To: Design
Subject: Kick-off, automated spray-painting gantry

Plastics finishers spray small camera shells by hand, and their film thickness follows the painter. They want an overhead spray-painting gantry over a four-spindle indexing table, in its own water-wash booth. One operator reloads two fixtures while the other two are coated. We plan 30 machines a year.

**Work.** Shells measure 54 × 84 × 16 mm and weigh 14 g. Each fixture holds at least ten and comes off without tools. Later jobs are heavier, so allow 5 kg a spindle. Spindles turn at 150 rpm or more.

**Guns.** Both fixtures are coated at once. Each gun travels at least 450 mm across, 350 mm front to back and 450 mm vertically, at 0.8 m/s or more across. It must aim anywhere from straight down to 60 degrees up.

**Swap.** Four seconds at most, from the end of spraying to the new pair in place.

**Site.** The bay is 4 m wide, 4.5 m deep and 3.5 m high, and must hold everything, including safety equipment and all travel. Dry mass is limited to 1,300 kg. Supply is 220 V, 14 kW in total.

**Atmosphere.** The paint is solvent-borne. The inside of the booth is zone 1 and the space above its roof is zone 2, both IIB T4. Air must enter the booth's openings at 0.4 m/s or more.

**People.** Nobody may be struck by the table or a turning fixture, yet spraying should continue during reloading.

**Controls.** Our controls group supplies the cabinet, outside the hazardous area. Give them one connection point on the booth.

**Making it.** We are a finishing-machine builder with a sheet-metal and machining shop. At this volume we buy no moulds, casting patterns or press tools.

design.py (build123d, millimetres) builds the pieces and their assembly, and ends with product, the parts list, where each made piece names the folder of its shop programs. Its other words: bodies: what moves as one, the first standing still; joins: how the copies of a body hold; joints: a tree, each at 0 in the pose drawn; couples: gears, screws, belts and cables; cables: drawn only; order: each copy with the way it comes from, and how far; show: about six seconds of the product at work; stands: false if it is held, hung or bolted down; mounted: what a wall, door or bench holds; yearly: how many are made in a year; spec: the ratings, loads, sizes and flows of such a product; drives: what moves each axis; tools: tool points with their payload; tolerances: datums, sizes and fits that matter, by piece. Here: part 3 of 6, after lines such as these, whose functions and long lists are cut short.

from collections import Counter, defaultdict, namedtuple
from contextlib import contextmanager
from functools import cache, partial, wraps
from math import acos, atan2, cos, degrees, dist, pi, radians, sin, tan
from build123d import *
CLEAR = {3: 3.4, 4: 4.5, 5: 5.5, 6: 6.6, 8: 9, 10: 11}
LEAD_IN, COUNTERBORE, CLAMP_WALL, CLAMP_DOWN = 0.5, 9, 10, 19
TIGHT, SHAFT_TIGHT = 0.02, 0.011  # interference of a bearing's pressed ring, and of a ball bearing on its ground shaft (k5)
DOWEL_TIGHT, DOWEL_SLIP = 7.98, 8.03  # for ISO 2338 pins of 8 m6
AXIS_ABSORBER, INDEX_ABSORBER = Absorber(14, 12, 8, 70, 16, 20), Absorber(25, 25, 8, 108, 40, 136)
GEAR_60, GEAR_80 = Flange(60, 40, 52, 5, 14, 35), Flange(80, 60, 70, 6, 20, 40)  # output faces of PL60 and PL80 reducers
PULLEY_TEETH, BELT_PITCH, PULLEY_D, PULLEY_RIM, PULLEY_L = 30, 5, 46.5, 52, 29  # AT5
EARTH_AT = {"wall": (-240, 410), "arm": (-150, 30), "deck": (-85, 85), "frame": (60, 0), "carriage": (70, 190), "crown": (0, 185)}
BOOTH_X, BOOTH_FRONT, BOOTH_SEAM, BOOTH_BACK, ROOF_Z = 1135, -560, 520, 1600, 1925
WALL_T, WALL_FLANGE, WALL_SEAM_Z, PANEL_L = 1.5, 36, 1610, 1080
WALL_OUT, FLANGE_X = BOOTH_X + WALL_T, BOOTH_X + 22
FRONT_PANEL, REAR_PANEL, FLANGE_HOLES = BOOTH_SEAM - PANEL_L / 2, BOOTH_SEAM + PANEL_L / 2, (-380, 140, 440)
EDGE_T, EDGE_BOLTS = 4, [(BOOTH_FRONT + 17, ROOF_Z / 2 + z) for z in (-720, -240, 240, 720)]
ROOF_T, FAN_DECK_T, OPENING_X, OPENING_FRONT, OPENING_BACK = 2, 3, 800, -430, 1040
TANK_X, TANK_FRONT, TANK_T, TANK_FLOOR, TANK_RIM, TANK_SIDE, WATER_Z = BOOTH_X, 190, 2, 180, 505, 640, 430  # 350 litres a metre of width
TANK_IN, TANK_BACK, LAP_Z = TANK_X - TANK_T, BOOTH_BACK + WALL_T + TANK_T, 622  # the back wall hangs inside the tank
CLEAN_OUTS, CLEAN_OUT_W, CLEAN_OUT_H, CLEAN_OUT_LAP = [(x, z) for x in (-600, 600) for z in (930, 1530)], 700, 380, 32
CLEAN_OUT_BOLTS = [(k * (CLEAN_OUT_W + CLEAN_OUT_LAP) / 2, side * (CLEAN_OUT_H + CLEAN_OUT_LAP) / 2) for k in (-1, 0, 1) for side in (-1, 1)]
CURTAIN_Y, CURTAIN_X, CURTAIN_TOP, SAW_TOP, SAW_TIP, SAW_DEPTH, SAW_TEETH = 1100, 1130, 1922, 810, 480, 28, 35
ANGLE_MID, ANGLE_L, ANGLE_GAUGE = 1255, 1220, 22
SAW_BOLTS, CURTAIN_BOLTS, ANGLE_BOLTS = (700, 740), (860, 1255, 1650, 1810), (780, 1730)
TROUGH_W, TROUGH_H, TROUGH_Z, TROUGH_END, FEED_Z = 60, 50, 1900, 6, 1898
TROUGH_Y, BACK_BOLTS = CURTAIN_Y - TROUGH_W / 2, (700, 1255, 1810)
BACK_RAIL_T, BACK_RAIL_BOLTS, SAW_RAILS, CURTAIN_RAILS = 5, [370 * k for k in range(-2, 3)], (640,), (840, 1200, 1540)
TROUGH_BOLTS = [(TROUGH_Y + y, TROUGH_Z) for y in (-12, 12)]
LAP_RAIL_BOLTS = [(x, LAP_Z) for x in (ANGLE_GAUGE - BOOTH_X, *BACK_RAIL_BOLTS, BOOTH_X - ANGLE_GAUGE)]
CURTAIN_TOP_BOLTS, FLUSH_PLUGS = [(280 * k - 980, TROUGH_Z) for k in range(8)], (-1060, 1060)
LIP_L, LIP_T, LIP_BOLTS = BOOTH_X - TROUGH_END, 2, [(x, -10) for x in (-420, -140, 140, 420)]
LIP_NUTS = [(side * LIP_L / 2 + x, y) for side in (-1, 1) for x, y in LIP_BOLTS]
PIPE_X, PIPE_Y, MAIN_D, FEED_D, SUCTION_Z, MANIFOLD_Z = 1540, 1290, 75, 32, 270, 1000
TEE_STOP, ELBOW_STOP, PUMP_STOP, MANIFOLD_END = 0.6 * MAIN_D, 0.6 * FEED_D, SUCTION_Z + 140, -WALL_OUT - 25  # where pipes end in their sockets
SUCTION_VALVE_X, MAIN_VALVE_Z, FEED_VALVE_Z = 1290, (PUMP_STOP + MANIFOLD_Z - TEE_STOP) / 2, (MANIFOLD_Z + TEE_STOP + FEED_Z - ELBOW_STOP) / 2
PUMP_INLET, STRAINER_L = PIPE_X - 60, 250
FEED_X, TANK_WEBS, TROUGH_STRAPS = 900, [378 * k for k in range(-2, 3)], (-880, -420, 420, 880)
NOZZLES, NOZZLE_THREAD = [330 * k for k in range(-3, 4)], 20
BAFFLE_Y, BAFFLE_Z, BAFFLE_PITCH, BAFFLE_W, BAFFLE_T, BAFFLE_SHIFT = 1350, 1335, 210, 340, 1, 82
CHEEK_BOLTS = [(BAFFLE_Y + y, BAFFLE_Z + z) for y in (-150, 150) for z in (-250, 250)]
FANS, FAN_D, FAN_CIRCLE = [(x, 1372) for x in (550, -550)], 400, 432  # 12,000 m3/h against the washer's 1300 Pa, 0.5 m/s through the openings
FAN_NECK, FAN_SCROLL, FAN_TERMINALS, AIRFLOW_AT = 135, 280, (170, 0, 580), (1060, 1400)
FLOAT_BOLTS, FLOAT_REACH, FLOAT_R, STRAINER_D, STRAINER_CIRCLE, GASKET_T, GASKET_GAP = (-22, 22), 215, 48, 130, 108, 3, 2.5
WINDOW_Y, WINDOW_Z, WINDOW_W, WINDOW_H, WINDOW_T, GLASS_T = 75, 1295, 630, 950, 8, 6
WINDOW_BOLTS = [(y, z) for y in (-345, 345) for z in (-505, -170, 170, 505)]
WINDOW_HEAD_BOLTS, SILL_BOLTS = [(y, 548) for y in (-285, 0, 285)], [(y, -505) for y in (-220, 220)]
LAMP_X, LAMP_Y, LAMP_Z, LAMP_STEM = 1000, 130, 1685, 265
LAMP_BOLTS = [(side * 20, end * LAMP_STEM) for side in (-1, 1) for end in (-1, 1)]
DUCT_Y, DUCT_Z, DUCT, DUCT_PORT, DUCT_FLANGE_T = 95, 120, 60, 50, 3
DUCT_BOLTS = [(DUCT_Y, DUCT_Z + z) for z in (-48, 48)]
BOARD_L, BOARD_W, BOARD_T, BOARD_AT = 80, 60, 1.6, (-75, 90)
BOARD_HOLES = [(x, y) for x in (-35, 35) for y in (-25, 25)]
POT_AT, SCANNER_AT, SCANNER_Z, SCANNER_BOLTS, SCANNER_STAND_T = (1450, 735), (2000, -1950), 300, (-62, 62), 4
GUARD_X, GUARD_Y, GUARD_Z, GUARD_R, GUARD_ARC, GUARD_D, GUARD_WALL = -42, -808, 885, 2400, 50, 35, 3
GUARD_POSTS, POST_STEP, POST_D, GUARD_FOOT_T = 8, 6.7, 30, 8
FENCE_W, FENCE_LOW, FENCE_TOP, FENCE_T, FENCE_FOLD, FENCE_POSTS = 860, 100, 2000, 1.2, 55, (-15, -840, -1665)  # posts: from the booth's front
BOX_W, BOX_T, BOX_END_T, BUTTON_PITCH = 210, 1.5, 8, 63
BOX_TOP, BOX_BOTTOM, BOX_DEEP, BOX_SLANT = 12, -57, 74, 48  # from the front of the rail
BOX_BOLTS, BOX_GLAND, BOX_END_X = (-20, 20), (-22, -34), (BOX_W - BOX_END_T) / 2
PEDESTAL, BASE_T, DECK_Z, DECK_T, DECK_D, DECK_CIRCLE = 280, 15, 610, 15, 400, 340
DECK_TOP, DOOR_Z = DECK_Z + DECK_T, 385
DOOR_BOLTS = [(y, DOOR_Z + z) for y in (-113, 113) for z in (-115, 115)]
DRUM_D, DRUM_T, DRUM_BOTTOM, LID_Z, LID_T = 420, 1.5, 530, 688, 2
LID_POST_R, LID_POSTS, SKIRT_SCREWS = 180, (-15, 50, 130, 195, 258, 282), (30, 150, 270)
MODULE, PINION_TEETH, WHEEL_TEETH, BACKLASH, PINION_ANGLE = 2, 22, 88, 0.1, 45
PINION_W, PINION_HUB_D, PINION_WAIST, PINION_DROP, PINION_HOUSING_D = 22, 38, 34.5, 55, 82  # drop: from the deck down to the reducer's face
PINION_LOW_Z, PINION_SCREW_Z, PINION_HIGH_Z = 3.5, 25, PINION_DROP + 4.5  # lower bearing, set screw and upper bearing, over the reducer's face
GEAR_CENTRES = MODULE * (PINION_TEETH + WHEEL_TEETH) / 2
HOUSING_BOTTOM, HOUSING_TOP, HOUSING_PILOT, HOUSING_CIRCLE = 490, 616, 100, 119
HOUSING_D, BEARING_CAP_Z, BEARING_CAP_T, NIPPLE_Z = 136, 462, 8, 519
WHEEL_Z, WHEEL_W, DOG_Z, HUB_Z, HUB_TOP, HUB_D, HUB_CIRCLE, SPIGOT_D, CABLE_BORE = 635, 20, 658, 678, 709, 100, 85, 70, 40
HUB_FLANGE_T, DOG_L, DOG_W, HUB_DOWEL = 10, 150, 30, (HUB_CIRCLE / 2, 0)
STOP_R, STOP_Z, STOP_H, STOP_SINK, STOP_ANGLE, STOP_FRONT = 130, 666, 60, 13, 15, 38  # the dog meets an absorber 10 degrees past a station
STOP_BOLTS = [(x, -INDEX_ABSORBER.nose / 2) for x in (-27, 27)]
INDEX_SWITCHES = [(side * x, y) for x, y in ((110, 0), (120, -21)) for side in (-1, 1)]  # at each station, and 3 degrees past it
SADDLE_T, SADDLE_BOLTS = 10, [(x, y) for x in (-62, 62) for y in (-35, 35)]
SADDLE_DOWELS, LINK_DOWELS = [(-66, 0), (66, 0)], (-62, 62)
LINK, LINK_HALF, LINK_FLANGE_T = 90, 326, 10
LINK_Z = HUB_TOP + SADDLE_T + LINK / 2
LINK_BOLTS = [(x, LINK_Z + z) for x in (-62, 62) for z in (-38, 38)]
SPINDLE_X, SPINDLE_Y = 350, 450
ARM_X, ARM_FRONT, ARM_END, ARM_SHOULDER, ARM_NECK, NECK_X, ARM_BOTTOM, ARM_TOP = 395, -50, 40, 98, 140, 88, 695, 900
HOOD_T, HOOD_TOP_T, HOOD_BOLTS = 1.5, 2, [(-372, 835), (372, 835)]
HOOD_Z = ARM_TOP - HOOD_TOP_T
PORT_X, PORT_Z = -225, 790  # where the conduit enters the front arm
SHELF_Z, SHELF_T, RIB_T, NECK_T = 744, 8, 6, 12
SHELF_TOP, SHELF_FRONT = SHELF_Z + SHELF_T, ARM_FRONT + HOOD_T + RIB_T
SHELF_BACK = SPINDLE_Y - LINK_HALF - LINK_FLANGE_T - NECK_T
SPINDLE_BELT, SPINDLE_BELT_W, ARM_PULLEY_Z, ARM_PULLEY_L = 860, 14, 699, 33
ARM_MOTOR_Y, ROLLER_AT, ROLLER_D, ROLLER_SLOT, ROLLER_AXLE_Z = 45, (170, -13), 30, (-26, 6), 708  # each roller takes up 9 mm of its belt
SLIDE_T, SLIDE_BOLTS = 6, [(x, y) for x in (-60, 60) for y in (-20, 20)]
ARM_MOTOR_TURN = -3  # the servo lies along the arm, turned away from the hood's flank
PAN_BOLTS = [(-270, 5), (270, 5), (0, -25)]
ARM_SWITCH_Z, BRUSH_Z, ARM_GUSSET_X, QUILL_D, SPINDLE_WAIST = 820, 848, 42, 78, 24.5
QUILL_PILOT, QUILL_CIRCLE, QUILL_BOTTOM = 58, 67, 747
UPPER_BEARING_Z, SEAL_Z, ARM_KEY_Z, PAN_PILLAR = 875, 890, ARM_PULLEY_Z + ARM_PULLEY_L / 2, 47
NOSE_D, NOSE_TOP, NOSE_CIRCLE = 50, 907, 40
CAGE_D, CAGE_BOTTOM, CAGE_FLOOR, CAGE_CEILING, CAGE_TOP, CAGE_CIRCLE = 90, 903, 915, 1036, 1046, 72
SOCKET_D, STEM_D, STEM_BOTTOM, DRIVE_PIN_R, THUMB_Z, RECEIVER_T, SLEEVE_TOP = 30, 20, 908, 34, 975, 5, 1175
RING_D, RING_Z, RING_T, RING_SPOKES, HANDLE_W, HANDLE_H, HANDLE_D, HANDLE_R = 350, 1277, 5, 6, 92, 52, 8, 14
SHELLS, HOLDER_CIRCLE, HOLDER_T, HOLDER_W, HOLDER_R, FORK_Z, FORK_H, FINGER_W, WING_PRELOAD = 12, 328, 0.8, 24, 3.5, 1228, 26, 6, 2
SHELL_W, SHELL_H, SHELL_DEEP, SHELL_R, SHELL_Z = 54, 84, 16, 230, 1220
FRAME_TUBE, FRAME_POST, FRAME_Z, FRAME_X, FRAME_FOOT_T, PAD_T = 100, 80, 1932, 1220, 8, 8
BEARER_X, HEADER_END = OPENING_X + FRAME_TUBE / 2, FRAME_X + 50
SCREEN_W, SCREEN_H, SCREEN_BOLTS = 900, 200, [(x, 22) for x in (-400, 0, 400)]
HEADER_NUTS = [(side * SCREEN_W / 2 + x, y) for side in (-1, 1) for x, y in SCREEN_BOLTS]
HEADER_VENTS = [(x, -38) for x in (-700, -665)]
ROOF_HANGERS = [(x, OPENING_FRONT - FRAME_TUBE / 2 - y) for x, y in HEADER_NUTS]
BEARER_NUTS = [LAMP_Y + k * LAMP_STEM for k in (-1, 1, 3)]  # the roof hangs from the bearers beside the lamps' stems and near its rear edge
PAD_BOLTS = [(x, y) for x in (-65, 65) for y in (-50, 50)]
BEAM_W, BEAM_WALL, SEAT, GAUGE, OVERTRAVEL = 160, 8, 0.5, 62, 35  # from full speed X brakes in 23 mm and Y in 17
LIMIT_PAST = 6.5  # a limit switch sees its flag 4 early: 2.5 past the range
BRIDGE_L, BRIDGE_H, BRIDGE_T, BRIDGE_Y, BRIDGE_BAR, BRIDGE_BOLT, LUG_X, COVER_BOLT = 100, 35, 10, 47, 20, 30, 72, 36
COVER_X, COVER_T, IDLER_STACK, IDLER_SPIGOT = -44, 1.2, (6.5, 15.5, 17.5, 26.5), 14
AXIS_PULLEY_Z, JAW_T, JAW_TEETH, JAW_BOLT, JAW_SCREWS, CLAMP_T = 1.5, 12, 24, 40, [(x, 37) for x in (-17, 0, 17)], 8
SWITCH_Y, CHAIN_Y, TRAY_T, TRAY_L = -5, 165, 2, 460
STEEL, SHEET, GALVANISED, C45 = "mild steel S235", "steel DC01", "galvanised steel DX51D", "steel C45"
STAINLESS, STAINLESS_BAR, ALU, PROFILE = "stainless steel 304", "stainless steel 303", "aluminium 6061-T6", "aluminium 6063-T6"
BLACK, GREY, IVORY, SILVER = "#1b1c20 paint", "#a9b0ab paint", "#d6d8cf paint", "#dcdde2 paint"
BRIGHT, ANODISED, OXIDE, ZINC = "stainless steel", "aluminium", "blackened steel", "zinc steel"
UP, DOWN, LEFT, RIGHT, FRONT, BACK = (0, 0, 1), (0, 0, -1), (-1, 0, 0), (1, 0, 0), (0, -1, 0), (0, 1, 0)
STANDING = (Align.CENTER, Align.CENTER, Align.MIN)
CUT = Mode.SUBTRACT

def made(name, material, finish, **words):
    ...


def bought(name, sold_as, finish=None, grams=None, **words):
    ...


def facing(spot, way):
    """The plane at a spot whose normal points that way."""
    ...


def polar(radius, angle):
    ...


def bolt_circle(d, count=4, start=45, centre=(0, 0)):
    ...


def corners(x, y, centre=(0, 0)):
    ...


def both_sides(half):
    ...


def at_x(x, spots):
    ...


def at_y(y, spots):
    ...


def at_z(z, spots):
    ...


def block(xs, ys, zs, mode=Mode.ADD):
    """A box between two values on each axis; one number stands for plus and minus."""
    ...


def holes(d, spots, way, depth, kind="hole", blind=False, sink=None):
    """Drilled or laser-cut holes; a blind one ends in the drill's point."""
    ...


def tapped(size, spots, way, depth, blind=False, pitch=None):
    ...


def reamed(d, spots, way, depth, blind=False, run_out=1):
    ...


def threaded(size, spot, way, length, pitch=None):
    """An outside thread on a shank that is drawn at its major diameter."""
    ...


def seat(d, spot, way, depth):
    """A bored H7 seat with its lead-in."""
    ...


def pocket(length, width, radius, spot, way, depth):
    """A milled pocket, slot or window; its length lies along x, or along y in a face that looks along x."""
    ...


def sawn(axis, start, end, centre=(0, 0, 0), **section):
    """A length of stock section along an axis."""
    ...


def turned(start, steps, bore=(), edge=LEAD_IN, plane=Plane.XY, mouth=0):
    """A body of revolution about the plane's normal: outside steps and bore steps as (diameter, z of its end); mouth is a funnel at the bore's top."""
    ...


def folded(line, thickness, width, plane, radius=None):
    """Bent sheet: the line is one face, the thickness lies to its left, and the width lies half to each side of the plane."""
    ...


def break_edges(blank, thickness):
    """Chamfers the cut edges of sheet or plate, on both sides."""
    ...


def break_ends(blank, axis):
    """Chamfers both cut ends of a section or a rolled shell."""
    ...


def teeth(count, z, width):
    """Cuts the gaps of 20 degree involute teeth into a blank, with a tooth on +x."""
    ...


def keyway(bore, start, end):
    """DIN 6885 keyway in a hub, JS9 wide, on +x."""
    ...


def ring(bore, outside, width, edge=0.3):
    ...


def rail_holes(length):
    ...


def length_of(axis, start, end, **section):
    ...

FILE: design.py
@made("Wall angle", STAINLESS, BRIGHT)
def make_wall_angle():
    """Drilled alike from both ends, so that one piece serves all four corners."""
    levels = sorted({end * (z - ANGLE_MID) for z in SAW_BOLTS + CURTAIN_BOLTS for end in (-1, 1)})
    with BuildPart() as p:
        sawn("Z", -ANGLE_L / 2, ANGLE_L / 2, type="angle", w=40, h=40, wall=6)
        tapped(6, [(ANGLE_GAUGE, 0, z) for z in levels], BACK, 6)
        tapped(6, [(0, ANGLE_GAUGE, z - ANGLE_MID) for z in ANGLE_BOLTS], RIGHT, 6)
    return p.part


@made("Edge angle", STEEL, GREY)
def make_edge_angle():
    """Stiffens and covers a wall's front edge."""
    with BuildPart() as p:
        sawn("Z", 5 - ROOF_Z / 2, ROOF_Z / 2 - 5, type="angle", w=35, h=35, wall=EDGE_T)
        holes(CLEAR[5], [(0, y - BOOTH_FRONT, z - ROOF_Z / 2) for y, z in EDGE_BOLTS], RIGHT, EDGE_T)
    return p.part


@made("Back rail", STEEL, GREY)
def make_back_rail():
    """Holds the back wall against the fans' suction."""
    with BuildPart() as p:
        sawn("X", -BOOTH_X, BOOTH_X, (0, 0, -24), type="angle", w=60, h=40, wall=BACK_RAIL_T)
        holes(CLEAR[6], at_y(0, across_booth([0]) + [(x, 0) for x in BACK_RAIL_BOLTS]), BACK, BACK_RAIL_T)
        break_ends(p.part, Axis.X)
    return p.part


make_curtain_rail = made("Curtain rail", STAINLESS, BRIGHT)(partial(length_of, "X", 50 - BOOTH_X, BOOTH_X - 50, type="box", w=40, h=25, wall=2, r=3))


def across_booth(levels):
    return [(side * (BOOTH_X - ANGLE_GAUGE), z) for side in (-1, 1) for z in levels]


@made("Water curtain", STAINLESS, BRIGHT)
def make_water_curtain():
    with BuildPart() as p:
        block(CURTAIN_X, (CURTAIN_Y, CURTAIN_Y + WALL_T), (SAW_TOP, CURTAIN_TOP))
        holes(CLEAR[6], at_y(CURTAIN_Y, across_booth(CURTAIN_BOLTS)), BACK, WALL_T)
        holes(CLEAR[5], at_y(CURTAIN_Y, CURTAIN_TOP_BOLTS), BACK, WALL_T)  # to the trough's back, against the fans' suction
        for x in (FEED_X, *FLUSH_PLUGS):
            pocket(42, 84, 21, (x, CURTAIN_Y, TROUGH_Z + 21), BACK, WALL_T)
    return p.part


@made("Saw-tooth plate", STAINLESS, "#b4b6ae paint")
def make_saw_tooth_plate():
    edge = [(CURTAIN_X * (k / SAW_TEETH - 1), SAW_TIP + SAW_DEPTH * (1 - k % 2)) for k in range(2 * SAW_TEETH + 1)]
    with BuildPart() as p:
        with BuildSketch(Plane.XZ.offset(-CURTAIN_Y)):
            Polygon(*edge, (CURTAIN_X, SAW_TOP), (-CURTAIN_X, SAW_TOP), align=None)
            with Locations(*across_booth(SAW_BOLTS)), Locations((0, 6)):
                SlotCenterToCenter(12, CLEAR[6], rotation=90, mode=CUT)  # sets the air gap over the water
        extrude(amount=-WALL_T)
    return p.part


@made("Back wall", STAINLESS, BRIGHT)
def make_back_wall():
    with BuildPart() as p:
        block(BOOTH_X, (BOOTH_BACK, BOOTH_BACK + WALL_T), (TANK_SIDE + 2, ROOF_Z))
        block(TANK_IN - 1, (BOOTH_BACK, BOOTH_BACK + WALL_T), (TANK_SIDE - 40, ROOF_Z))
        holes(CLEAR[6], at_y(BOOTH_BACK, across_booth(BACK_BOLTS) + LAP_RAIL_BOLTS + [(x, z) for x in BACK_RAIL_BOLTS for z in BACK_BOLTS[1:]]), BACK, WALL_T)
        for x, z in CLEAN_OUTS:
            pocket(CLEAN_OUT_W, CLEAN_OUT_H, 20, (x, BOOTH_BACK, z), BACK, WALL_T)
            holes(7, [(x + across, BOOTH_BACK, z + up) for across, up in CLEAN_OUT_BOLTS], BACK, WALL_T)
        break_edges(p.part, WALL_T)
    return p.part


def clean_out_sheet(thickness, opening):
    with BuildPart() as p:
        with BuildSketch():
            RectangleRounded(CLEAN_OUT_W + 2 * CLEAN_OUT_LAP, CLEAN_OUT_H + 2 * CLEAN_OUT_LAP, 10)
            if opening:
                RectangleRounded(CLEAN_OUT_W, CLEAN_OUT_H, 20, mode=CUT)
        extrude(amount=thickness)
        holes(CLEAR[5], at_z(0, CLEAN_OUT_BOLTS), UP, thickness)
        if not opening:
            break_edges(p.part, thickness)
    return p.part


make_clean_out_door = made("Clean-out door", STAINLESS, BRIGHT)(partial(clean_out_sheet, WALL_T, False))
make_door_gasket = bought("Door gasket", "self-adhesive EPDM gasket strip 32x3, 2.3 m", "black rubber", 250, material="rubber EPDM")(partial(clean_out_sheet, GASKET_T, True))


@made("Trough", STAINLESS, BRIGHT)
def make_trough():
    half = BOOTH_X - TROUGH_END
    with BuildPart() as p:
        sawn("X", -half, half, type="box", w=TROUGH_W, h=TROUGH_H, wall=2, r=3)
        holes(8, [(100 * k, 20, -TROUGH_H / 2) for k in range(-10, 11)], UP, 2)  # 200 l/min onto the lip
        holes(FEED_D + 0.25, [(FEED_X, TROUGH_W / 2, FEED_Z - TROUGH_Z)], FRONT, 2)
        holes(30, [(x, TROUGH_W / 2, 0) for x in FLUSH_PLUGS], FRONT, 2)
        holes(7, [(x, TROUGH_W / 2, 0) for x, z in CURTAIN_TOP_BOLTS], FRONT, 2)
        holes(7, at_z(-TROUGH_H / 2, LIP_NUTS), UP, 2)
    return p.part

@made("Trough end", STAINLESS, BRIGHT)
def make_trough_end():
    with BuildPart() as p:
        block(TROUGH_END / 2, TROUGH_W / 2, TROUGH_H / 2)
        tapped(6, [(-TROUGH_END / 2, y - TROUGH_Y, 0) for y, z in TROUGH_BOLTS], RIGHT, TROUGH_END)
    return p.part


@made("Trough lip", STAINLESS, BRIGHT)
def make_trough_lip():
    """Catches the trough's jets, and lets them onto the curtain as a film through a 3 mm slot; it is unscrewed to clear the holes."""
    with BuildPart() as p:
        folded([(TROUGH_W / 2 - 3, -17), (3, 0), (-22, 0)], LIP_T, LIP_L, Plane.YZ)
        holes(CLEAR[5], at_z(0, LIP_BOLTS), DOWN, LIP_T)
    return p.part


@made("Trough strap", STAINLESS, BRIGHT)
def make_trough_strap():
    with BuildPart() as p:
        block(10, (-3, 0), TROUGH_H / 2)
    return p.part


@made("Baffle", STAINLESS, BRIGHT)
def make_baffle():
    """The three reach the back wall and the curtain in turn, so that all air has to wind between them."""
    with BuildPart() as p:
        block(BOOTH_X - 2, BAFFLE_W / 2, BAFFLE_T / 2)
        for side in (-1, 1):
            block((side * (BOOTH_X - 45), side * BOOTH_X), (BAFFLE_W / 2 - 45, BAFFLE_W), 1, CUT)
    return p.part


make_baffle_rail = made("Baffle rail", STAINLESS, BRIGHT)(partial(length_of, "X", 2 - BOOTH_X, BOOTH_X - 2, centre=(0, 0, -20 - BAFFLE_T / 2), type="box", w=25, h=40, wall=2, r=3))


@made("Baffle cheek", STAINLESS, BRIGHT)
def make_baffle_cheek():
    with BuildPart() as p:
        block(1, (BAFFLE_Y - 190, BAFFLE_Y + 190), (BAFFLE_Z - 268, BAFFLE_Z + 268))
        holes(CLEAR[5], at_x(-1, CHEEK_BOLTS), RIGHT, 2)
    return p.part


def pipe(name, d, length):
    return made(name, "PVC", "dark grey plastic")(partial(length_of, "Z", 0, length, type="tube", d=d, wall=5.6 if d == MAIN_D else 2.4))


make_suction_pipe = pipe("Suction pipe", MAIN_D, PUMP_INLET - SUCTION_VALVE_X - MAIN_D)
make_riser_pipe = pipe("Riser pipe", MAIN_D, MAIN_VALVE_Z - MAIN_D - PUMP_STOP)
make_feed_riser = pipe("Feed riser", FEED_D, FEED_VALVE_Z - FEED_D - MANIFOLD_Z - TEE_STOP)
make_feed_pipe = pipe("Feed pipe", FEED_D, PIPE_X - FEED_X - 2 * ELBOW_STOP)
make_feed_spout = pipe("Feed spout", FEED_D, PIPE_Y - CURTAIN_Y - 5)


@made("Wash manifold", "PVC", "dark grey plastic")
def make_wash_manifold():
    with BuildPart() as p:
        sawn("X", MANIFOLD_END, PIPE_X - TEE_STOP, type="tube", d=MAIN_D, wall=5.6)
        holes(10.5, [(x, 0, -MAIN_D / 2) for x in NOZZLES], UP, 8)
    return p.part


def roof_bolts(side, rear):
    return [(side * FLANGE_X, middle + y) for middle in (FRONT_PANEL, REAR_PANEL) for y in FLANGE_HOLES if (middle + y > OPENING_BACK) == rear]


@made("Roof half", GALVANISED, GREY)
def make_roof_half():
    with BuildPart() as p:
        block((0, BOOTH_X + WALL_FLANGE), (BOOTH_FRONT, OPENING_BACK), ROOF_T / 2)
        block((0, OPENING_X), (OPENING_FRONT, OPENING_BACK), ROOF_T, CUT)
        holes(CLEAR[5], at_z(-ROOF_T / 2, roof_bolts(1, False) + ROOF_HANGERS[3:] + [(LAMP_X + x, LAMP_Y + y) for x, y in LAMP_BOLTS]), UP, ROOF_T)
        holes(CLEAR[5], [(BEARER_X, y, -ROOF_T / 2) for y in BEARER_NUTS], UP, ROOF_T)
        holes(20, [(LAMP_X, LAMP_Y - LAMP_STEM, -ROOF_T / 2)], UP, ROOF_T)
        break_edges(p.part, ROOF_T)
    return p.part


@made("Fan deck", STAINLESS, BRIGHT)
def make_fan_deck():
    with BuildPart() as p:
        block(BOOTH_X + WALL_FLANGE, (OPENING_BACK, BOOTH_BACK + 20), (0, FAN_DECK_T))
        holes(CLEAR[5], at_z(0, roof_bolts(1, True) + roof_bolts(-1, True)), UP, FAN_DECK_T)
        holes(FAN_D, at_z(0, FANS), UP, FAN_DECK_T)
        tapped(10, [(*AIRFLOW_AT, 0)], UP, FAN_DECK_T, pitch=1)
        holes(CLEAR[6], [(x, y, 0) for centre in FANS for x, y in bolt_circle(FAN_CIRCLE, 6, 0, centre)], UP, FAN_DECK_T)
        break_edges(p.part, FAN_DECK_T)
    return p.part


def window_ring(outside, inside, thickness, spots):
    with BuildPart() as p:
        with BuildSketch():
            RectangleRounded(WINDOW_W + outside, WINDOW_H + outside, 5)
            Rectangle(WINDOW_W + inside, WINDOW_H + inside, mode=CUT)
        extrude(amount=thickness)
        holes(CLEAR[5], at_z(0, WINDOW_BOLTS + spots), UP, thickness)
        break_edges(p.part, thickness)
    return p.part


make_window_frame = made("Window frame", ALU, IVORY)(partial(window_ring, 180, 32, WINDOW_T, SILL_BOLTS + WINDOW_HEAD_BOLTS))
make_window_bead = made("Window bead", GALVANISED, IVORY)(partial(window_ring, 100, 0, 2, SILL_BOLTS))


@made("Window sill", GALVANISED, IVORY)
def make_window_sill():
    ledge = 25 - WINDOW_H / 2
    with BuildPart() as p:
        folded([(ledge - 68, 0), (ledge, 0), (ledge, 15)], WALL_T, WINDOW_W - 30, Plane.YZ)
        holes(CLEAR[5], at_z(0, SILL_BOLTS), UP, WALL_T)
        break_edges(p.part, WALL_T)
    return p.part


# ---------------------------------------------------------------- Guard rail, button box and duct


@made("Guard rail", STEEL, IVORY)
def make_guard_rail():
    """Rolled about the origin, with its middle on -y."""
    with BuildPart() as p:
        with BuildSketch(Plane.XZ.rotated((0, 0, -90 - GUARD_ARC / 2))):
            with Locations((GUARD_R, 0)):
                Circle(GUARD_D / 2)
                Circle(GUARD_D / 2 - GUARD_WALL, mode=CUT)
        revolve(axis=Axis.Z, revolution_arc=GUARD_ARC)
        holes(7, [(x, -GUARD_R - GUARD_D / 2, 0) for x in BOX_BOLTS], BACK, 5)
    return p.part


@made("Guard post", STEEL, IVORY)
def make_guard_post():
    cope = GUARD_D + 0.1
    with BuildPart() as p:
        sawn("Z", GUARD_FOOT_T, GUARD_Z - 11, type="tube", d=POST_D, wall=3)
        for side in (-1, 1):
            pocket(cope, cope, cope / 2, (0, side * POST_D / 2, GUARD_Z), (0, -side, 0), POST_D / 2 + 0.5)
        holes(3, [(POST_D / 2, 0, 50)], LEFT, 4)  # weld vent
    return p.part


@made("Guard foot", STEEL, IVORY)
def make_guard_foot():
    with BuildPart() as p:
        Cylinder(55, GUARD_FOOT_T, align=STANDING)
        holes(CLEAR[10], at_z(0, bolt_circle(76, 3)), UP, GUARD_FOOT_T)
    return p.part


@made("Fence panel", SHEET, IVORY)
def make_fence_panel():
    """Carries on the line of the booth's left wall; its fold covers the posts."""
    with BuildPart() as p:
        folded([(FENCE_FOLD, FENCE_TOP), (0, FENCE_TOP), (0, FENCE_LOW)], FENCE_T, FENCE_W, Plane((0, 0, 0), LEFT, BACK))
        break_edges(p.part, FENCE_T)
    return p.part


make_fence_post = made("Fence post", STEEL, IVORY)(partial(length_of, "Z", GUARD_FOOT_T, FENCE_TOP - 10, type="angle", w=50, h=50, wall=5))


@made("Fence foot", STEEL, IVORY)
def make_fence_foot():
    with BuildPart() as p:
        block((-55, 105), (-10, 60), (0, GUARD_FOOT_T))
        holes(CLEAR[10], at_z(0, [(-35, 25), (85, 25)]), UP, GUARD_FOOT_T)  # floor anchors
        break_edges(p.part, GUARD_FOOT_T)
    return p.part


@made("Scanner stand", STEEL, IVORY)
def make_scanner_stand():
    """Keeps the scanner in clean air, over a metre from the booth's mouth."""
    with BuildPart() as p:
        folded([(0, SCANNER_Z + 40), (0, 0), (140, 0)], SCANNER_STAND_T, 150, Plane.YZ)
        holes(CLEAR[5], [(x, 0, SCANNER_Z) for x in SCANNER_BOLTS], BACK, SCANNER_STAND_T)
        holes(16, [(0, 0, SCANNER_Z)], BACK, SCANNER_STAND_T)
        holes(CLEAR[10], at_z(0, corners(55, 40, (0, 80))), UP, SCANNER_STAND_T)  # floor anchors
        break_edges(p.part, SCANNER_STAND_T)
    return p.part


@made("Button box", SHEET, IVORY)
def make_button_box():
    with BuildPart() as p:
        folded([(-BOX_DEEP, BOX_TOP - BOX_SLANT), (-BOX_DEEP, BOX_BOTTOM), (0, BOX_BOTTOM), (0, BOX_TOP), (BOX_SLANT - BOX_DEEP, BOX_TOP)], BOX_T, BOX_W, Plane.YZ)
        holes(CLEAR[5], [(x, 0, 0) for x in BOX_BOLTS], FRONT, BOX_T)
        break_edges(p.part, BOX_T)
    return p.part


BOX_FACE = facing((0, BOX_SLANT / 2 - BOX_DEEP, BOX_TOP - BOX_SLANT / 2), (0, -1, 1))


def box_end(gland):
    front, back, low, high, slant = BOX_T - BOX_DEEP, -BOX_T, BOX_BOTTOM + BOX_T, BOX_TOP - BOX_T, BOX_SLANT - 2 * BOX_T
    with BuildPart() as p:
        with BuildSketch(Plane.YZ) as outline:
            Polygon((front, low), (back, low), (back, high), (front + slant, high), (front, high - slant), align=None)
            fillet(outline.vertices(), 2)
        extrude(amount=BOX_END_T / 2, both=True)
        tapped(4, [BOX_FACE.origin], -BOX_FACE.z_dir, 8, blind=True)
        if gland:
            tapped(20, at_x(BOX_END_T / 2, [BOX_GLAND]), LEFT, BOX_END_T, pitch=1.5)
    return p.part


make_left_box_end = made("Left box end", STEEL, IVORY)(partial(box_end, False))
make_right_box_end = made("Right box end", STEEL, IVORY)(partial(box_end, True))


@made("Button panel", STAINLESS, "#c9cacd paint")
def make_button_panel():
    with BuildPart() as p:
        with BuildSketch():
            RectangleRounded(BOX_W + 4, 68, 2)
        extrude(amount=BOX_T)
        holes(22.3, [(k * BUTTON_PITCH, 0, 0) for k in (-1, 0, 1)], UP, BOX_T)  # IEC 60947-5-1, D22
        holes(CLEAR[4], [(side * BOX_END_X, 0, 0) for side in (-1, 1)], UP, BOX_T)
        break_edges(p.part, BOX_T)
    return p.part


make_cable_duct = made("Cable duct", STEEL, "#b7c0c2 paint")(partial(length_of, "X", PEDESTAL / 2 + DUCT_FLANGE_T, BOOTH_X, type="box", w=DUCT, h=DUCT, wall=2, r=4))


@made("Duct flange", STEEL, "#b7c0c2 paint")
def make_duct_flange():
    with BuildPart() as p:
        block((0, DUCT_FLANGE_T), (DUCT_Y - 35, DUCT_Y + 35), (DUCT_Z - 58, DUCT_Z + 58))
        holes(DUCT_PORT, [(0, DUCT_Y, DUCT_Z)], RIGHT, DUCT_FLANGE_T)
        holes(CLEAR[6], at_x(0, DUCT_BOLTS), RIGHT, DUCT_FLANGE_T)
    return p.part


@made("Valve board", "FR4", "green plastic")
def make_valve_board():
    with BuildPart() as p:
        block(BOARD_L / 2, BOARD_W / 2, (0, BOARD_T))
        holes(3.2, at_z(0, BOARD_HOLES), UP, BOARD_T)
    return p.part


# ---------------------------------------------------------------- Pedestal and index drive

PINION_AT = polar(GEAR_CENTRES, PINION_ANGLE)
DECK_BOLTS, HOUSING_BOLTS, HUB_BOLTS = bolt_circle(DECK_CIRCLE, 4, 0), bolt_circle(HOUSING_CIRCLE, 6, 15), bolt_circle(HUB_CIRCLE, 6, 30)
LID_SPOTS = [polar(LID_POST_R, angle) for angle in LID_POSTS]
STOP_FRAMES = [Rot(0, 0, -side * STOP_ANGLE) * Pos(side * STOP_R, -STOP_FRONT) for side in (-1, 1)]


@made("Pedestal base", STEEL, BLACK)
def make_pedestal_base():
    with BuildPart() as p:
        with BuildSketch():
            RectangleRounded(400, 340, 20)
        extrude(amount=BASE_T)
        holes(18, at_z(0, corners(172, 142)), UP, BASE_T)  # M16 floor anchors
        pocket(220, 220, 30, (0, 0, 0), UP, BASE_T)
        break_edges(p.part, BASE_T)
    return p.part


@made("Pedestal column", STEEL, BLACK)
def make_pedestal_column():
    with BuildPart() as p:
        sawn("Z", BASE_T, DECK_Z - DECK_T, type="box", w=PEDESTAL, h=PEDESTAL, wall=6, r=12)
        pocket(DUCT - 4, DUCT - 4, DUCT / 2 - 2, (PEDESTAL / 2, DUCT_Y, DUCT_Z), LEFT, 7)
        tapped(6, at_x(PEDESTAL / 2, DUCT_BOLTS), LEFT, 6)
        pocket(200, 280, 20, (PEDESTAL / 2, 0, DOOR_Z), LEFT, 7)  # the index servo comes out here
        tapped(5, at_x(PEDESTAL / 2, DOOR_BOLTS), LEFT, 6)
    return p.part


@made("Pedestal door", SHEET, BLACK)
def make_pedestal_door():
    with BuildPart() as p:
        block((0, LID_T), 125, (DOOR_Z - 152, DOOR_Z + 152))
        fillet(p.edges().filter_by(Axis.X), 10)
        holes(CLEAR[5], at_x(0, DOOR_BOLTS), RIGHT, LID_T)
        break_edges(p.part, LID_T)
    return p.part


@made("Pedestal flange", STEEL, BLACK)
def make_pedestal_flange():
    rim = DRUM_D / 2 - DRUM_T - 0.2
    with BuildPart() as p:
        Cylinder(rim, DECK_T, align=STANDING)
        pocket(266, 266, 40, (0, 0, 0), UP, DECK_T)
        tapped(10, at_z(DECK_T, DECK_BOLTS), DOWN, DECK_T)
        for angle in SKIRT_SCREWS:
            tapped(5, [(*polar(rim, angle), DECK_T / 2)], (*polar(-1, angle), 0), 11, blind=True)
    return p.part


@made("Index deck", STEEL, ZINC)
def make_index_deck():
    with BuildPart() as p:
        Cylinder(DECK_D / 2, DECK_T, align=STANDING)
        seat(HOUSING_PILOT, (0, 0, 0), UP, DECK_T)
        seat(GEAR_80.pilot, (*PINION_AT, 0), UP, DECK_T)
        holes(CLEAR[10], at_z(0, DECK_BOLTS), UP, DECK_T)
        holes(CLEAR[8], at_z(0, HOUSING_BOLTS), UP, DECK_T)
        holes(CLEAR[6], at_z(0, bolt_circle(GEAR_80.circle, 4, 0, PINION_AT)), UP, DECK_T)
        tapped(8, at_z(0, LID_SPOTS), UP, DECK_T)
        tapped(5, [(*EARTH_AT["deck"], 0)], UP, DECK_T)
        tapped(12, at_z(0, INDEX_SWITCHES), UP, DECK_T, pitch=1)
        tapped(10, [(frame * Pos(*spot)).position for frame in STOP_FRAMES for spot in STOP_BOLTS], UP, DECK_T)
    return p.part


@made("Index housing", C45, OXIDE)
def make_index_housing():
    with BuildPart() as p:
        turned(HOUSING_BOTTOM, [(HOUSING_D, DECK_Z), (HOUSING_PILOT - 0.04, HOUSING_TOP)], [(95 - TIGHT, HOUSING_BOTTOM + 23), (85, HOUSING_TOP - 23), (95 - TIGHT, HOUSING_TOP)])
        tapped(8, at_z(DECK_Z, HOUSING_BOLTS), DOWN, 17, blind=True)
        tapped(5, at_z(HOUSING_BOTTOM, HOUSING_BOLTS[::2]), UP, 11, blind=True)
        tapped(6, [(HOUSING_D / 2, 0, NIPPLE_Z)], LEFT, 8)
        holes(5, [(HOUSING_D / 2, 0, NIPPLE_Z)], LEFT, 27)  # grease to both bearings
    return p.part


@made("Bearing cap", ALU, ANODISED)
def make_bearing_cap():
    """Keeps the grease in the index housing."""
    flange, top = HOUSING_BOTTOM - BEARING_CAP_T, HOUSING_BOTTOM + 1.5
    with BuildPart() as p:
        turned(BEARING_CAP_Z, [(100, flange), (HOUSING_D - 2, HOUSING_BOTTOM), (94.9, top)], [(62, BEARING_CAP_Z + 7.5), (55, BEARING_CAP_Z + 11), (86, top)])
        holes(CLEAR[5], at_z(flange, HOUSING_BOLTS[::2]), UP, BEARING_CAP_T)
    return p.part


@made("Index shaft", C45, OXIDE)
def make_index_shaft():
    """The upper cone is pressed on; the lower one slides, so that the locknut sets the preload."""
    end = HOUSING_BOTTOM - 15
    with BuildPart() as p:
        seats = [(50, end), (60 - TIGHT, HOUSING_TOP - 22), (60 + TIGHT, HOUSING_TOP)]
        turned(BEARING_CAP_Z, [*seats, (72, HOUSING_TOP + 4), (HUB_D - 2, WHEEL_Z), (SPIGOT_D - 0.04, HUB_Z + 5)], [(CABLE_BORE, HUB_Z + 5)])
        threaded(60, (0, 0, end), UP, 17, pitch=2)
        tapped(8, at_z(WHEEL_Z, HUB_BOLTS), DOWN, 15)
    return p.part


@made("Index wheel", C45, OXIDE)
def make_index_wheel():
    """Its teeth and the pinion's are induction-hardened to 54 HRC: 650 MPa on the flank at the rated torque, of 1150."""
    width = DOG_Z - WHEEL_Z
    with BuildPart() as p:
        turned(0, [(MODULE * (WHEEL_TEETH + 2), WHEEL_W), (HUB_D + 4, width)], [(SPIGOT_D, width)])
        teeth(WHEEL_TEETH, 0, WHEEL_W)
        holes(CLEAR[8], at_z(0, HUB_BOLTS), UP, width)
        reamed(DOWEL_SLIP, [(*HUB_DOWEL, 0)], UP, width)
    return p.part


@made("Index pinion", C45, OXIDE)
def make_index_pinion():
    """Its hub runs in two bearings and takes the reducer's shaft; the reducer's face is z = 0."""
    start, socket = PINION_DROP + WHEEL_Z - DECK_Z, GEAR_80.reach + 2
    with BuildPart() as p:
        seats = [(30 + SHAFT_TIGHT, PINION_LOW_Z + 9), (PINION_WAIST, PINION_HIGH_Z), (35 + SHAFT_TIGHT, PINION_HIGH_Z + 10)]
        turned(PINION_LOW_Z, [*seats, (PINION_HUB_D, start), (MODULE * (PINION_TEETH + 2), start + PINION_W)], [(GEAR_80.shaft, socket), (27, start + PINION_W)])
        teeth(PINION_TEETH, start, PINION_W)
        keyway(GEAR_80.shaft, PINION_LOW_Z, socket)
        tapped(5, [(PINION_WAIST / 2, 0, PINION_SCREW_Z)], LEFT, 5)
    return p.part


@made("Pinion housing", ALU, ANODISED)
def make_pinion_housing():
    """Clamped between deck and reducer; its two bearings take the tooth force off the reducer's shaft. The lower one floats, and the reducer's pilot caps it."""
    top = PINION_HIGH_Z + 10
    with BuildPart() as p:
        turned(0, [(PINION_HOUSING_D, PINION_DROP), (GEAR_80.pilot - 0.04, top)], [(GEAR_80.pilot, PINION_LOW_Z), (47, PINION_LOW_Z + 9.5), (42, PINION_HIGH_Z - 2), (51, PINION_HIGH_Z), (55, top)])
        holes(CLEAR[GEAR_80.screw], at_z(0, bolt_circle(GEAR_80.circle)), UP, PINION_DROP)
        holes(12, [(PINION_HOUSING_D / 2, 0, PINION_SCREW_Z)], LEFT, 22)  # the way to the pinion's set screw
    return p.part


@made("Index hub", C45, OXIDE)
def make_index_hub():
    with BuildPart() as p:
        turned(HUB_Z, [(HUB_D, HUB_TOP - HUB_FLANGE_T), (170, HUB_TOP)], [(SPIGOT_D, HUB_Z + 6), (CABLE_BORE, HUB_TOP)])
        holes(CLEAR[8], at_z(HUB_TOP, HUB_BOLTS), DOWN, HUB_TOP - HUB_Z)
        holes(14, at_z(HUB_TOP, HUB_BOLTS), DOWN, COUNTERBORE, "counterbore")
        tapped(10, at_z(HUB_TOP, SADDLE_BOLTS), DOWN, HUB_FLANGE_T)
        reamed(DOWEL_SLIP, [(*HUB_DOWEL, HUB_TOP)], DOWN, HUB_TOP - HUB_Z)
        reamed(DOWEL_TIGHT, at_z(HUB_TOP, SADDLE_DOWELS), DOWN, HUB_FLANGE_T)
    return p.part


@made("Index dog", "structural steel S355", OXIDE)
def make_index_dog():
    """Clamped between wheel and hub; it works the switches, and meets an absorber if the table overruns."""
    thickness = HUB_Z - DOG_Z
    with BuildPart() as p:
        with BuildSketch() as outline:
            Circle(HUB_D / 2 + 2)
            Rectangle(DOG_L, DOG_W, align=(Align.MIN, Align.CENTER))
            fillet(outline.vertices().group_by(Axis.X)[-2], 20)
        extrude(amount=thickness)
        seat(SPIGOT_D, (0, 0, thickness), DOWN, thickness)
        holes(CLEAR[8], at_z(thickness, HUB_BOLTS), DOWN, thickness)
        reamed(DOWEL_TIGHT, [(*HUB_DOWEL, thickness)], DOWN, thickness)
    return p.part


@made("Index stop", STEEL, ZINC)
def make_index_stop():
    depth, top = INDEX_ABSORBER.nose, DECK_TOP + STOP_H
    with BuildPart() as p:
        sawn("X", -40, 40, (0, -depth / 2, top - STOP_H / 2), type="rect", w=depth, h=STOP_H)
        tapped(INDEX_ABSORBER.thread, [(0, 0, STOP_Z)], FRONT, depth, pitch=1.5)
        holes(CLEAR[10], at_z(top, STOP_BOLTS), DOWN, STOP_H)
        holes(18, at_z(top, STOP_BOLTS), DOWN, STOP_SINK, "counterbore")
    return p.part


@made("Lid post", STEEL, ZINC)
def make_lid_post():
    with BuildPart() as p:
        turned(0, [(20, LID_Z - DECK_TOP)], [(CLEAR[8], LID_Z - DECK_TOP)])
    return p.part


@made("Drum lid", SHEET, BLACK)
def make_drum_lid():
    with BuildPart() as p:
        Cylinder(DRUM_D / 2, LID_T, align=STANDING)
        holes(HUB_D + 4, [(0, 0, 0)], UP, LID_T)
        holes(CLEAR[8], at_z(0, LID_SPOTS), UP, LID_T)
        break_edges(p.part, LID_T)
    return p.part


@made("Drum skirt", SHEET, BLACK)
def make_drum_skirt():
    """With its three screws out it slides down the pedestal, and the gears can be greased."""
    with BuildPart() as p:
        with BuildSketch():
            Circle(DRUM_D / 2)
            Circle(DRUM_D / 2 - DRUM_T, mode=CUT)
        extrude(amount=LID_Z - DRUM_BOTTOM)
        for angle in SKIRT_SCREWS:
            holes(CLEAR[5], [(*polar(DRUM_D / 2, angle), DECK_Z - DECK_T / 2 - DRUM_BOTTOM)], (*polar(-1, angle), 0), 2 * DRUM_T)
        break_ends(p.part, Axis.Z)
    return p.part


@made("Link saddle", STEEL, BLACK)
def make_link_saddle():
    with BuildPart() as p:
        with BuildSketch():
            RectangleRounded(160, 110, 20)
        extrude(amount=SADDLE_T)
        holes(CABLE_BORE + 4, [(0, 0, 0)], UP, SADDLE_T)
        holes(CLEAR[10], at_z(0, SADDLE_BOLTS), UP, SADDLE_T)
        reamed(DOWEL_SLIP, at_z(0, SADDLE_DOWELS), UP, SADDLE_T)
    return p.part


@made("Link tube", STEEL, BLACK)
def make_link_tube():
    with BuildPart() as p:
        sawn("Y", -LINK_HALF, LINK_HALF, type="box", w=LINK, h=LINK, wall=4, r=8)
        holes(CABLE_BORE + 4, [(0, 0, -LINK / 2)], UP, 4)
        holes(CABLE_BORE, [(0, 0, LINK / 2)], DOWN, 4)
    return p.part


def link_plate(thickness, with_threads):
    spots = [(x, 0, z - LINK_Z) for x, z in LINK_BOLTS]
    with BuildPart() as p:
        block(78, (0, thickness), 55)
        holes(60, [(0, 0, 4)], BACK, thickness)
        reamed(DOWEL_TIGHT if with_threads else DOWEL_SLIP, [(x, thickness, 0) for x in LINK_DOWELS], FRONT, thickness)
        if with_threads:
            tapped(10, spots, BACK, thickness)
        else:
            holes(CLEAR[10], spots, BACK, thickness)
    return p.part


make_link_flange = made("Link flange", STEEL, BLACK)(partial(link_plate, LINK_FLANGE_T, False))
make_arm_neck = made("Arm neck", STEEL, BLACK)(partial(link_plate, NECK_T, True))

# ---------------------------------------------------------------- Arms, spindles and fixtures


@made("Arm shelf", STEEL, BLACK)
def make_arm_shelf():
    with BuildPart() as p:
        with BuildSketch():
            Polygon(*both_sides([(ARM_X - 3, SHELF_FRONT), (ARM_X - 3, ARM_END - 3), (NECK_X - 4, ARM_SHOULDER - 4), (NECK_X - 4, SHELF_BACK)]), align=None)
        extrude(amount=SHELF_T)
        holes(72, [(0, ARM_MOTOR_Y - 2, 0)], UP, SHELF_T)
        for x in (-SPINDLE_X, SPINDLE_X):
            seat(QUILL_PILOT, (x, 0, SHELF_T), DOWN, SHELF_TOP - QUILL_BOTTOM + 0.5)  # its floor caps the floating bearing, 0.5 clear
            holes(42, [(x, 0, 0)], UP, SHELF_T)
            holes(CLEAR[5], at_z(SHELF_T, bolt_circle(QUILL_CIRCLE, centre=(x, 0))), DOWN, SHELF_T)
        for side in (-1, 1):
            pocket(10, ROLLER_SLOT[1] - ROLLER_SLOT[0] + 18, 3, (side * ROLLER_AT[0], sum(ROLLER_SLOT) / 2, SHELF_T), DOWN, SHELF_T)
        tapped(6, [(x, ARM_MOTOR_Y + y, SHELF_T) for x, y in SLIDE_BOLTS], DOWN, SHELF_T)
        tapped(5, at_z(SHELF_T, PAN_BOLTS + [EARTH_AT["arm"]]), DOWN, SHELF_T)
    return p.part


@made("Arm rib", STEEL, BLACK)
def make_arm_rib():
    with BuildPart() as p:
        block(ARM_X - 6, (SHELF_FRONT - RIB_T, SHELF_FRONT), (SHELF_Z - 8, 850))
        tapped(5, at_y(SHELF_FRONT, HOOD_BOLTS), FRONT, RIB_T)
    return p.part


@made("Arm gusset", STEEL, BLACK)
def make_arm_gusset():
    with BuildPart() as p:
        block(RIB_T / 2, (SHELF_FRONT, SHELF_BACK), (SHELF_TOP, SHELF_TOP + 55))
    return p.part


@made("Motor slide", STEEL, ZINC)
def make_motor_slide():
    """Slides forward to slacken both belts for fitting."""
    with BuildPart() as p:
        with BuildSketch():
            RectangleRounded(144, 76, 6)
            with Locations(*SLIDE_BOLTS), Locations((0, -2)):
                SlotCenterToCenter(12, CLEAR[6], rotation=90, mode=CUT)
        extrude(amount=-SLIDE_T)
        seat(GEAR_60.pilot, (0, 0, 0), DOWN, SLIDE_T)
        holes(CLEAR[5], at_z(0, bolt_circle(GEAR_60.circle, start=45 + ARM_MOTOR_TURN)), DOWN, SLIDE_T)
    return p.part


@made("Hood top", SHEET, BLACK)
def make_hood_top():
    with BuildPart() as p:
        with BuildSketch() as outline:
            Polygon(*both_sides([(ARM_X, ARM_FRONT), (ARM_X, ARM_END), (NECK_X, ARM_SHOULDER), (NECK_X, ARM_NECK)]), align=None)
            fillet(outline.vertices(), 2 * HOOD_T)
        extrude(amount=HOOD_TOP_T)
        holes(NOSE_D + 4, [(x, 0, 0) for x in (-SPINDLE_X, SPINDLE_X)], UP, HOOD_TOP_T)
        break_edges(p.part, HOOD_TOP_T)
    return p.part


HOOD_WALL = (HOOD_T, HOOD_Z - ARM_BOTTOM, Plane.XY.offset((HOOD_Z + ARM_BOTTOM) / 2))
FLANK_SLOPE = (ARM_SHOULDER - ARM_END) / (ARM_X - NECK_X)
PORT = facing((PORT_X, ARM_END + (ARM_X + PORT_X) * FLANK_SLOPE, PORT_Z), (-FLANK_SLOPE, 1, 0))


@made("Hood front", SHEET, BLACK)
def make_hood_front():
    with BuildPart() as p:
        folded(both_sides([(-ARM_X, ARM_END), (-ARM_X, ARM_FRONT)]), *HOOD_WALL)
        holes(CLEAR[5], at_y(ARM_FRONT, HOOD_BOLTS), BACK, HOOD_T)
        pocket(32, 10, 5, (-ARM_X, -5, 830), RIGHT, 2 * ARM_X)  # a lifting slot in each end
        break_edges(p.part, HOOD_T)
    return p.part


def hood_back(port):
    with BuildPart() as p:
        folded(both_sides([(ARM_X - HOOD_T, ARM_END + HOOD_T * FLANK_SLOPE), (NECK_X, ARM_SHOULDER), (NECK_X, ARM_NECK)]), *HOOD_WALL)
        block(LINK / 2 + 1, (ARM_NECK - 5, ARM_NECK), (ARM_BOTTOM, LINK_Z + LINK / 2 + 1), CUT)
        if port:
            holes(36, [PORT.offset(1).origin], -PORT.z_dir, 4)
        break_edges(p.part, HOOD_T)
    return p.part


make_hood_back = made("Hood back", SHEET, BLACK)(partial(hood_back, False))
make_ported_hood_back = made("Ported hood back", SHEET, BLACK)(partial(hood_back, True))


@made("Arm pan", SHEET, BLACK)
def make_arm_pan():
    with BuildPart() as p:
        with BuildSketch() as outline:
            Polygon(*both_sides([(ARM_X - 2, ARM_FRONT + 2), (ARM_X - 2, ARM_END - 2), (NECK_X - 2, ARM_SHOULDER - 2), (NECK_X - 2, ARM_NECK - 2)]), align=None)
            fillet(outline.vertices(), 2)
        extrude(amount=-HOOD_T)
        holes(CLEAR[5], at_z(0, PAN_BOLTS), DOWN, HOOD_T)
    return p.part


@made("Spindle housing", ALU, ANODISED)
def make_spindle_housing():
    """The upper bearing (C3) locates the spindle; the lower one's outer ring floats."""
    with BuildPart() as p:
        turned(QUILL_BOTTOM, [(QUILL_PILOT - 0.04, SHELF_TOP), (QUILL_D, HOOD_Z)], [(47, QUILL_BOTTOM + 15), (42, UPPER_BEARING_Z), (52 - TIGHT, HOOD_Z)])
        tapped(5, at_z(SHELF_TOP, bolt_circle(QUILL_CIRCLE)), UP, 14, blind=True)
        tapped(8, [(QUILL_D / 2, 0, z) for z in (ARM_SWITCH_Z, BRUSH_Z)], LEFT, 19, pitch=1)
    return p.part


@made("Spindle shaft", C45, OXIDE)
def make_spindle_shaft():
    with BuildPart() as p:
        seats = [(20 + SHAFT_TIGHT, QUILL_BOTTOM + 14), (SPINDLE_WAIST, UPPER_BEARING_Z), (25 + SHAFT_TIGHT, SEAL_Z)]
        turned(ARM_PULLEY_Z + 1, [(19.98, QUILL_BOTTOM), *seats, (32, NOSE_TOP - 8), (NOSE_D - 0.04, NOSE_TOP)])
        pocket(6, 25, 3, (10, 0, ARM_KEY_Z), LEFT, 3.5)
        pocket(10, 16, 3, (SPINDLE_WAIST / 2 + 0.1, 0, ARM_SWITCH_Z), LEFT, 3)  # the home switch's mark
        tapped(5, at_z(NOSE_TOP, bolt_circle(NOSE_CIRCLE, 4, 0)), DOWN, 8)
    return p.part


make_spindle_spacer = made("Spindle spacer", STEEL, OXIDE)(partial(ring, 20.25, 28, QUILL_BOTTOM - ARM_PULLEY_Z - ARM_PULLEY_L, LEAD_IN))

@made("Cage foot", STAINLESS_BAR, SILVER)
def make_cage_foot():
    with BuildPart() as p:
        turned(CAGE_BOTTOM, [(CAGE_D, CAGE_FLOOR)], [(NOSE_D, NOSE_TOP), (STEM_D + 0.5, CAGE_FLOOR - 3), (SOCKET_D + 0.4, CAGE_FLOOR)])
        holes(CLEAR[5], at_z(CAGE_FLOOR, bolt_circle(NOSE_CIRCLE, 4, 0)), DOWN, CAGE_FLOOR - NOSE_TOP)
        holes(CLEAR[5], at_z(CAGE_BOTTOM, bolt_circle(CAGE_CIRCLE)), UP, CAGE_FLOOR - CAGE_BOTTOM, sink=11.2)
    return p.part


@made("Cage head", STAINLESS_BAR, SILVER)
def make_cage_head():
    """The fixture socket: 20 mm, with a 3 mm funnel and a 6 mm drive pin."""
    with BuildPart() as p:
        turned(CAGE_CEILING, [(CAGE_D, CAGE_TOP)], [(SOCKET_D + 0.4, CAGE_CEILING + 3), (STEM_D + 0.5, CAGE_TOP)], mouth=3)
        holes(CLEAR[5], at_z(CAGE_TOP, bolt_circle(CAGE_CIRCLE)), DOWN, CAGE_TOP - CAGE_CEILING, sink=11.2)
        reamed(5.98, [(DRIVE_PIN_R, 0, CAGE_TOP)], DOWN, CAGE_TOP - CAGE_CEILING)
    return p.part


@made("Cage rod", STAINLESS_BAR, SILVER)
def make_cage_rod():
    with BuildPart() as p:
        sawn("Z", CAGE_FLOOR, CAGE_CEILING, type="round", d=10)
        tapped(5, [(0, 0, CAGE_CEILING)], DOWN, 12, blind=True)
        tapped(5, [(0, 0, CAGE_FLOOR)], UP, 12, blind=True)
    return p.part


@made("Cage socket", STAINLESS, SILVER)
def make_cage_socket():
    with BuildPart() as p:
        sawn("Z", CAGE_FLOOR - 3, CAGE_CEILING + 2.5, type="tube", d=SOCKET_D, wall=4.5)
        tapped(4, [(SOCKET_D / 2, 0, THUMB_Z)], LEFT, 5)
    return p.part


make_fixture_stem = made("Fixture stem", STAINLESS, SILVER)(partial(length_of, "Z", STEM_BOTTOM, RING_Z, type="tube", d=STEM_D, wall=2))
make_stem_sleeve = made("Stem sleeve", STAINLESS, SILVER)(partial(length_of, "Z", CAGE_TOP + RECEIVER_T, SLEEVE_TOP, type="tube", d=25, wall=2.3))


@made("Fixture receiver", STAINLESS, SILVER)
def make_fixture_receiver():
    """Its underside and the cage's top are left bare, and earth the fixture."""
    with BuildPart() as p:
        Cylinder(50, RECEIVER_T, align=STANDING)
        holes(STEM_D + 0.2, [(0, 0, 0)], UP, RECEIVER_T)
        holes(6.8, at_z(0, bolt_circle(2 * DRIVE_PIN_R, 6, 0)), UP, RECEIVER_T)
    return p.part


@made("Fixture wheel", STAINLESS, SILVER)
def make_fixture_wheel():
    with BuildPart() as p:
        with BuildSketch():
            Circle(RING_D / 2)
            Circle(RING_D / 2 - 21, mode=CUT)
            with PolarLocations(RING_D / 4 - 5, RING_SPOKES):
                Rectangle(RING_D / 2 - 10, 19)
            Circle(32)
        extrude(amount=RING_T)
        holes(HANDLE_D + 0.3, [(side * HANDLE_W / 2, 0, 0) for side in (-1, 1)], UP, RING_T)
        holes(CLEAR[4], at_z(0, bolt_circle(HOLDER_CIRCLE, SHELLS, 0)), UP, RING_T)
        break_edges(p.part, RING_T)
    return p.part


@made("Fixture handle", STAINLESS, SILVER)
def make_fixture_handle():
    with BuildPart() as p:
        with BuildLine(Plane.XZ):
            FilletPolyline(*both_sides([(-HANDLE_W / 2, 0), (-HANDLE_W / 2, HANDLE_H)]), radius=HANDLE_R)
        with BuildSketch():
            with Locations((-HANDLE_W / 2, 0)):
                Circle(HANDLE_D / 2)
        sweep()
    return p.part


@made("Part holder", "stainless spring steel 301", SILVER, flexible=True)
def make_part_holder():
    """Hangs under the rim. Each wing has two fingers, above and below the shell's centre of mass; their tips lead the shell on and stop it.

    The wings are drawn 0.4 into the shell's side walls and formed 2 degrees wider still: 9 N a side, against 1.4 N of pull at 200 rpm.
    """
    leg, under, between = RING_D / 2 + 4, RING_Z - HOLDER_T, FORK_H / 2 - FINGER_W
    wing = [(SHELL_R - 1.5, SHELL_W / 2 - 6.3), (SHELL_R - 11, SHELL_W / 2 - 0.8), (leg, HOLDER_W / 2 + 4)]
    with BuildPart() as p:
        folded([(HOLDER_CIRCLE / 2 - 7, under), (leg, under), (leg, FORK_Z - FORK_H / 2)], HOLDER_T, HOLDER_W, Plane.XZ, HOLDER_R)
        folded([*wing, *((x, -y) for x, y in wing[::-1])], HOLDER_T, FORK_H, Plane.XY.offset(FORK_Z), HOLDER_R)
        block((SHELL_R - 28, SHELL_R), SHELL_W, (FORK_Z - between, FORK_Z + between), CUT)
        holes(CLEAR[4], [(HOLDER_CIRCLE / 2, 0, RING_Z)], DOWN, HOLDER_T)
    return p.part


# ---------------------------------------------------------------- Overhead frame and belt axes

FRAME_SECTION = dict(type="box", w=FRAME_TUBE, h=FRAME_TUBE, wall=3, r=6)
make_frame_post = made("Frame post", STEEL, GREY)(partial(length_of, "Z", FRAME_FOOT_T, FRAME_Z, type="box", w=FRAME_POST, h=FRAME_POST, wall=3, r=6))


@made("Frame header", STEEL, GREY)
def make_frame_header():
    with BuildPart() as p:
        sawn("X", -HEADER_END, HEADER_END, **FRAME_SECTION)
        holes(7, at_z(FRAME_TUBE / 2, HEADER_NUTS), DOWN, 3)
        tapped(5, at_y(-FRAME_TUBE / 2, HEADER_VENTS), BACK, 3)  # weld vents, closed by screws
    return p.part


@made("Frame bearer", STEEL, GREY)
def make_frame_bearer():
    with BuildPart() as p:
        sawn("Y", OPENING_FRONT, OPENING_BACK, **FRAME_SECTION)
        holes(6, [(0, 0, -FRAME_TUBE / 2)], UP, 3)  # weld vent
        holes(7, [(0, y, -FRAME_TUBE / 2) for y in BEARER_NUTS], UP, 3)
    return p.part


@made("Frame foot", STEEL, GREY)
def make_frame_foot():
    with BuildPart() as p:
        block((-46, 90), 80, (0, FRAME_FOOT_T))
        holes(14, at_z(0, [(0, 0), (66, -56), (66, 56)]), UP, FRAME_FOOT_T)  # a vent and two M12 anchors
        tapped(5, [(*EARTH_AT["frame"], 0)], UP, FRAME_FOOT_T)
        break_edges(p.part, FRAME_FOOT_T)
    return p.part


@made("Frame pad", STEEL, GREY)
def make_frame_pad():
    with BuildPart() as p:
        block(85, BEAM_W / 2, (0, PAD_T))
        holes(CLEAR[8] + 1, at_z(0, PAD_BOLTS), UP, PAD_T)
        break_edges(p.part, PAD_T)
    return p.part


@made("Gantry screen", GALVANISED, "#46525a paint")
def make_gantry_screen():
    """Closes the gantry's bay toward the fan."""
    with BuildPart() as p:
        folded([(0, SCREEN_H), (0, 0), (40, 0)], WALL_T, SCREEN_W, Plane.YZ)
        holes(CLEAR[5], at_z(0, SCREEN_BOLTS), UP, WALL_T)
        break_edges(p.part, WALL_T)
    return p.part


def rail_bolts(axis):
    return [(x, side * GAUGE) for side in (-1, 1) for x in rail_holes(axis.rail)]


def block_spots(axis):
    return corners(axis.carriage / 2 - 40, GAUGE)


def block_bolts(guide, spots):
    return [bolt for spot in spots for bolt in corners(guide.along / 2, guide.across / 2, spot)]


def switch_spots(axis):
    """Limit, home, limit."""
    return [(x, SWITCH_Y) for x in (-axis.travel / 2 - LIMIT_PAST, 30 - axis.travel / 2, axis.travel / 2 + LIMIT_PAST)]


BRIDGE_BOLTS, LUG_BOLTS, JAW_Y = corners(BRIDGE_BOLT, BRIDGE_Y), [(0, -20), (0, 20)], (PULLEY_D - JAW_T) / 2
JAW_BOLTS, COVER_SIDES = [(-JAW_BOLT, JAW_Y), (JAW_BOLT, JAW_Y)], (-COVER_BOLT, COVER_BOLT)


def end_stop_x(axis):
    """The front of an end stop: the carriage's edge meets the absorber's cap at the end of the overtravel."""
    return (axis.travel + axis.carriage) / 2 + OVERTRAVEL + AXIS_ABSORBER.stroke + AXIS_ABSORBER.cap


def cover_bolts(axis):
    return [(x, y) for x in (-axis.reach - LUG_X, axis.reach + COVER_X) for y in COVER_SIDES]
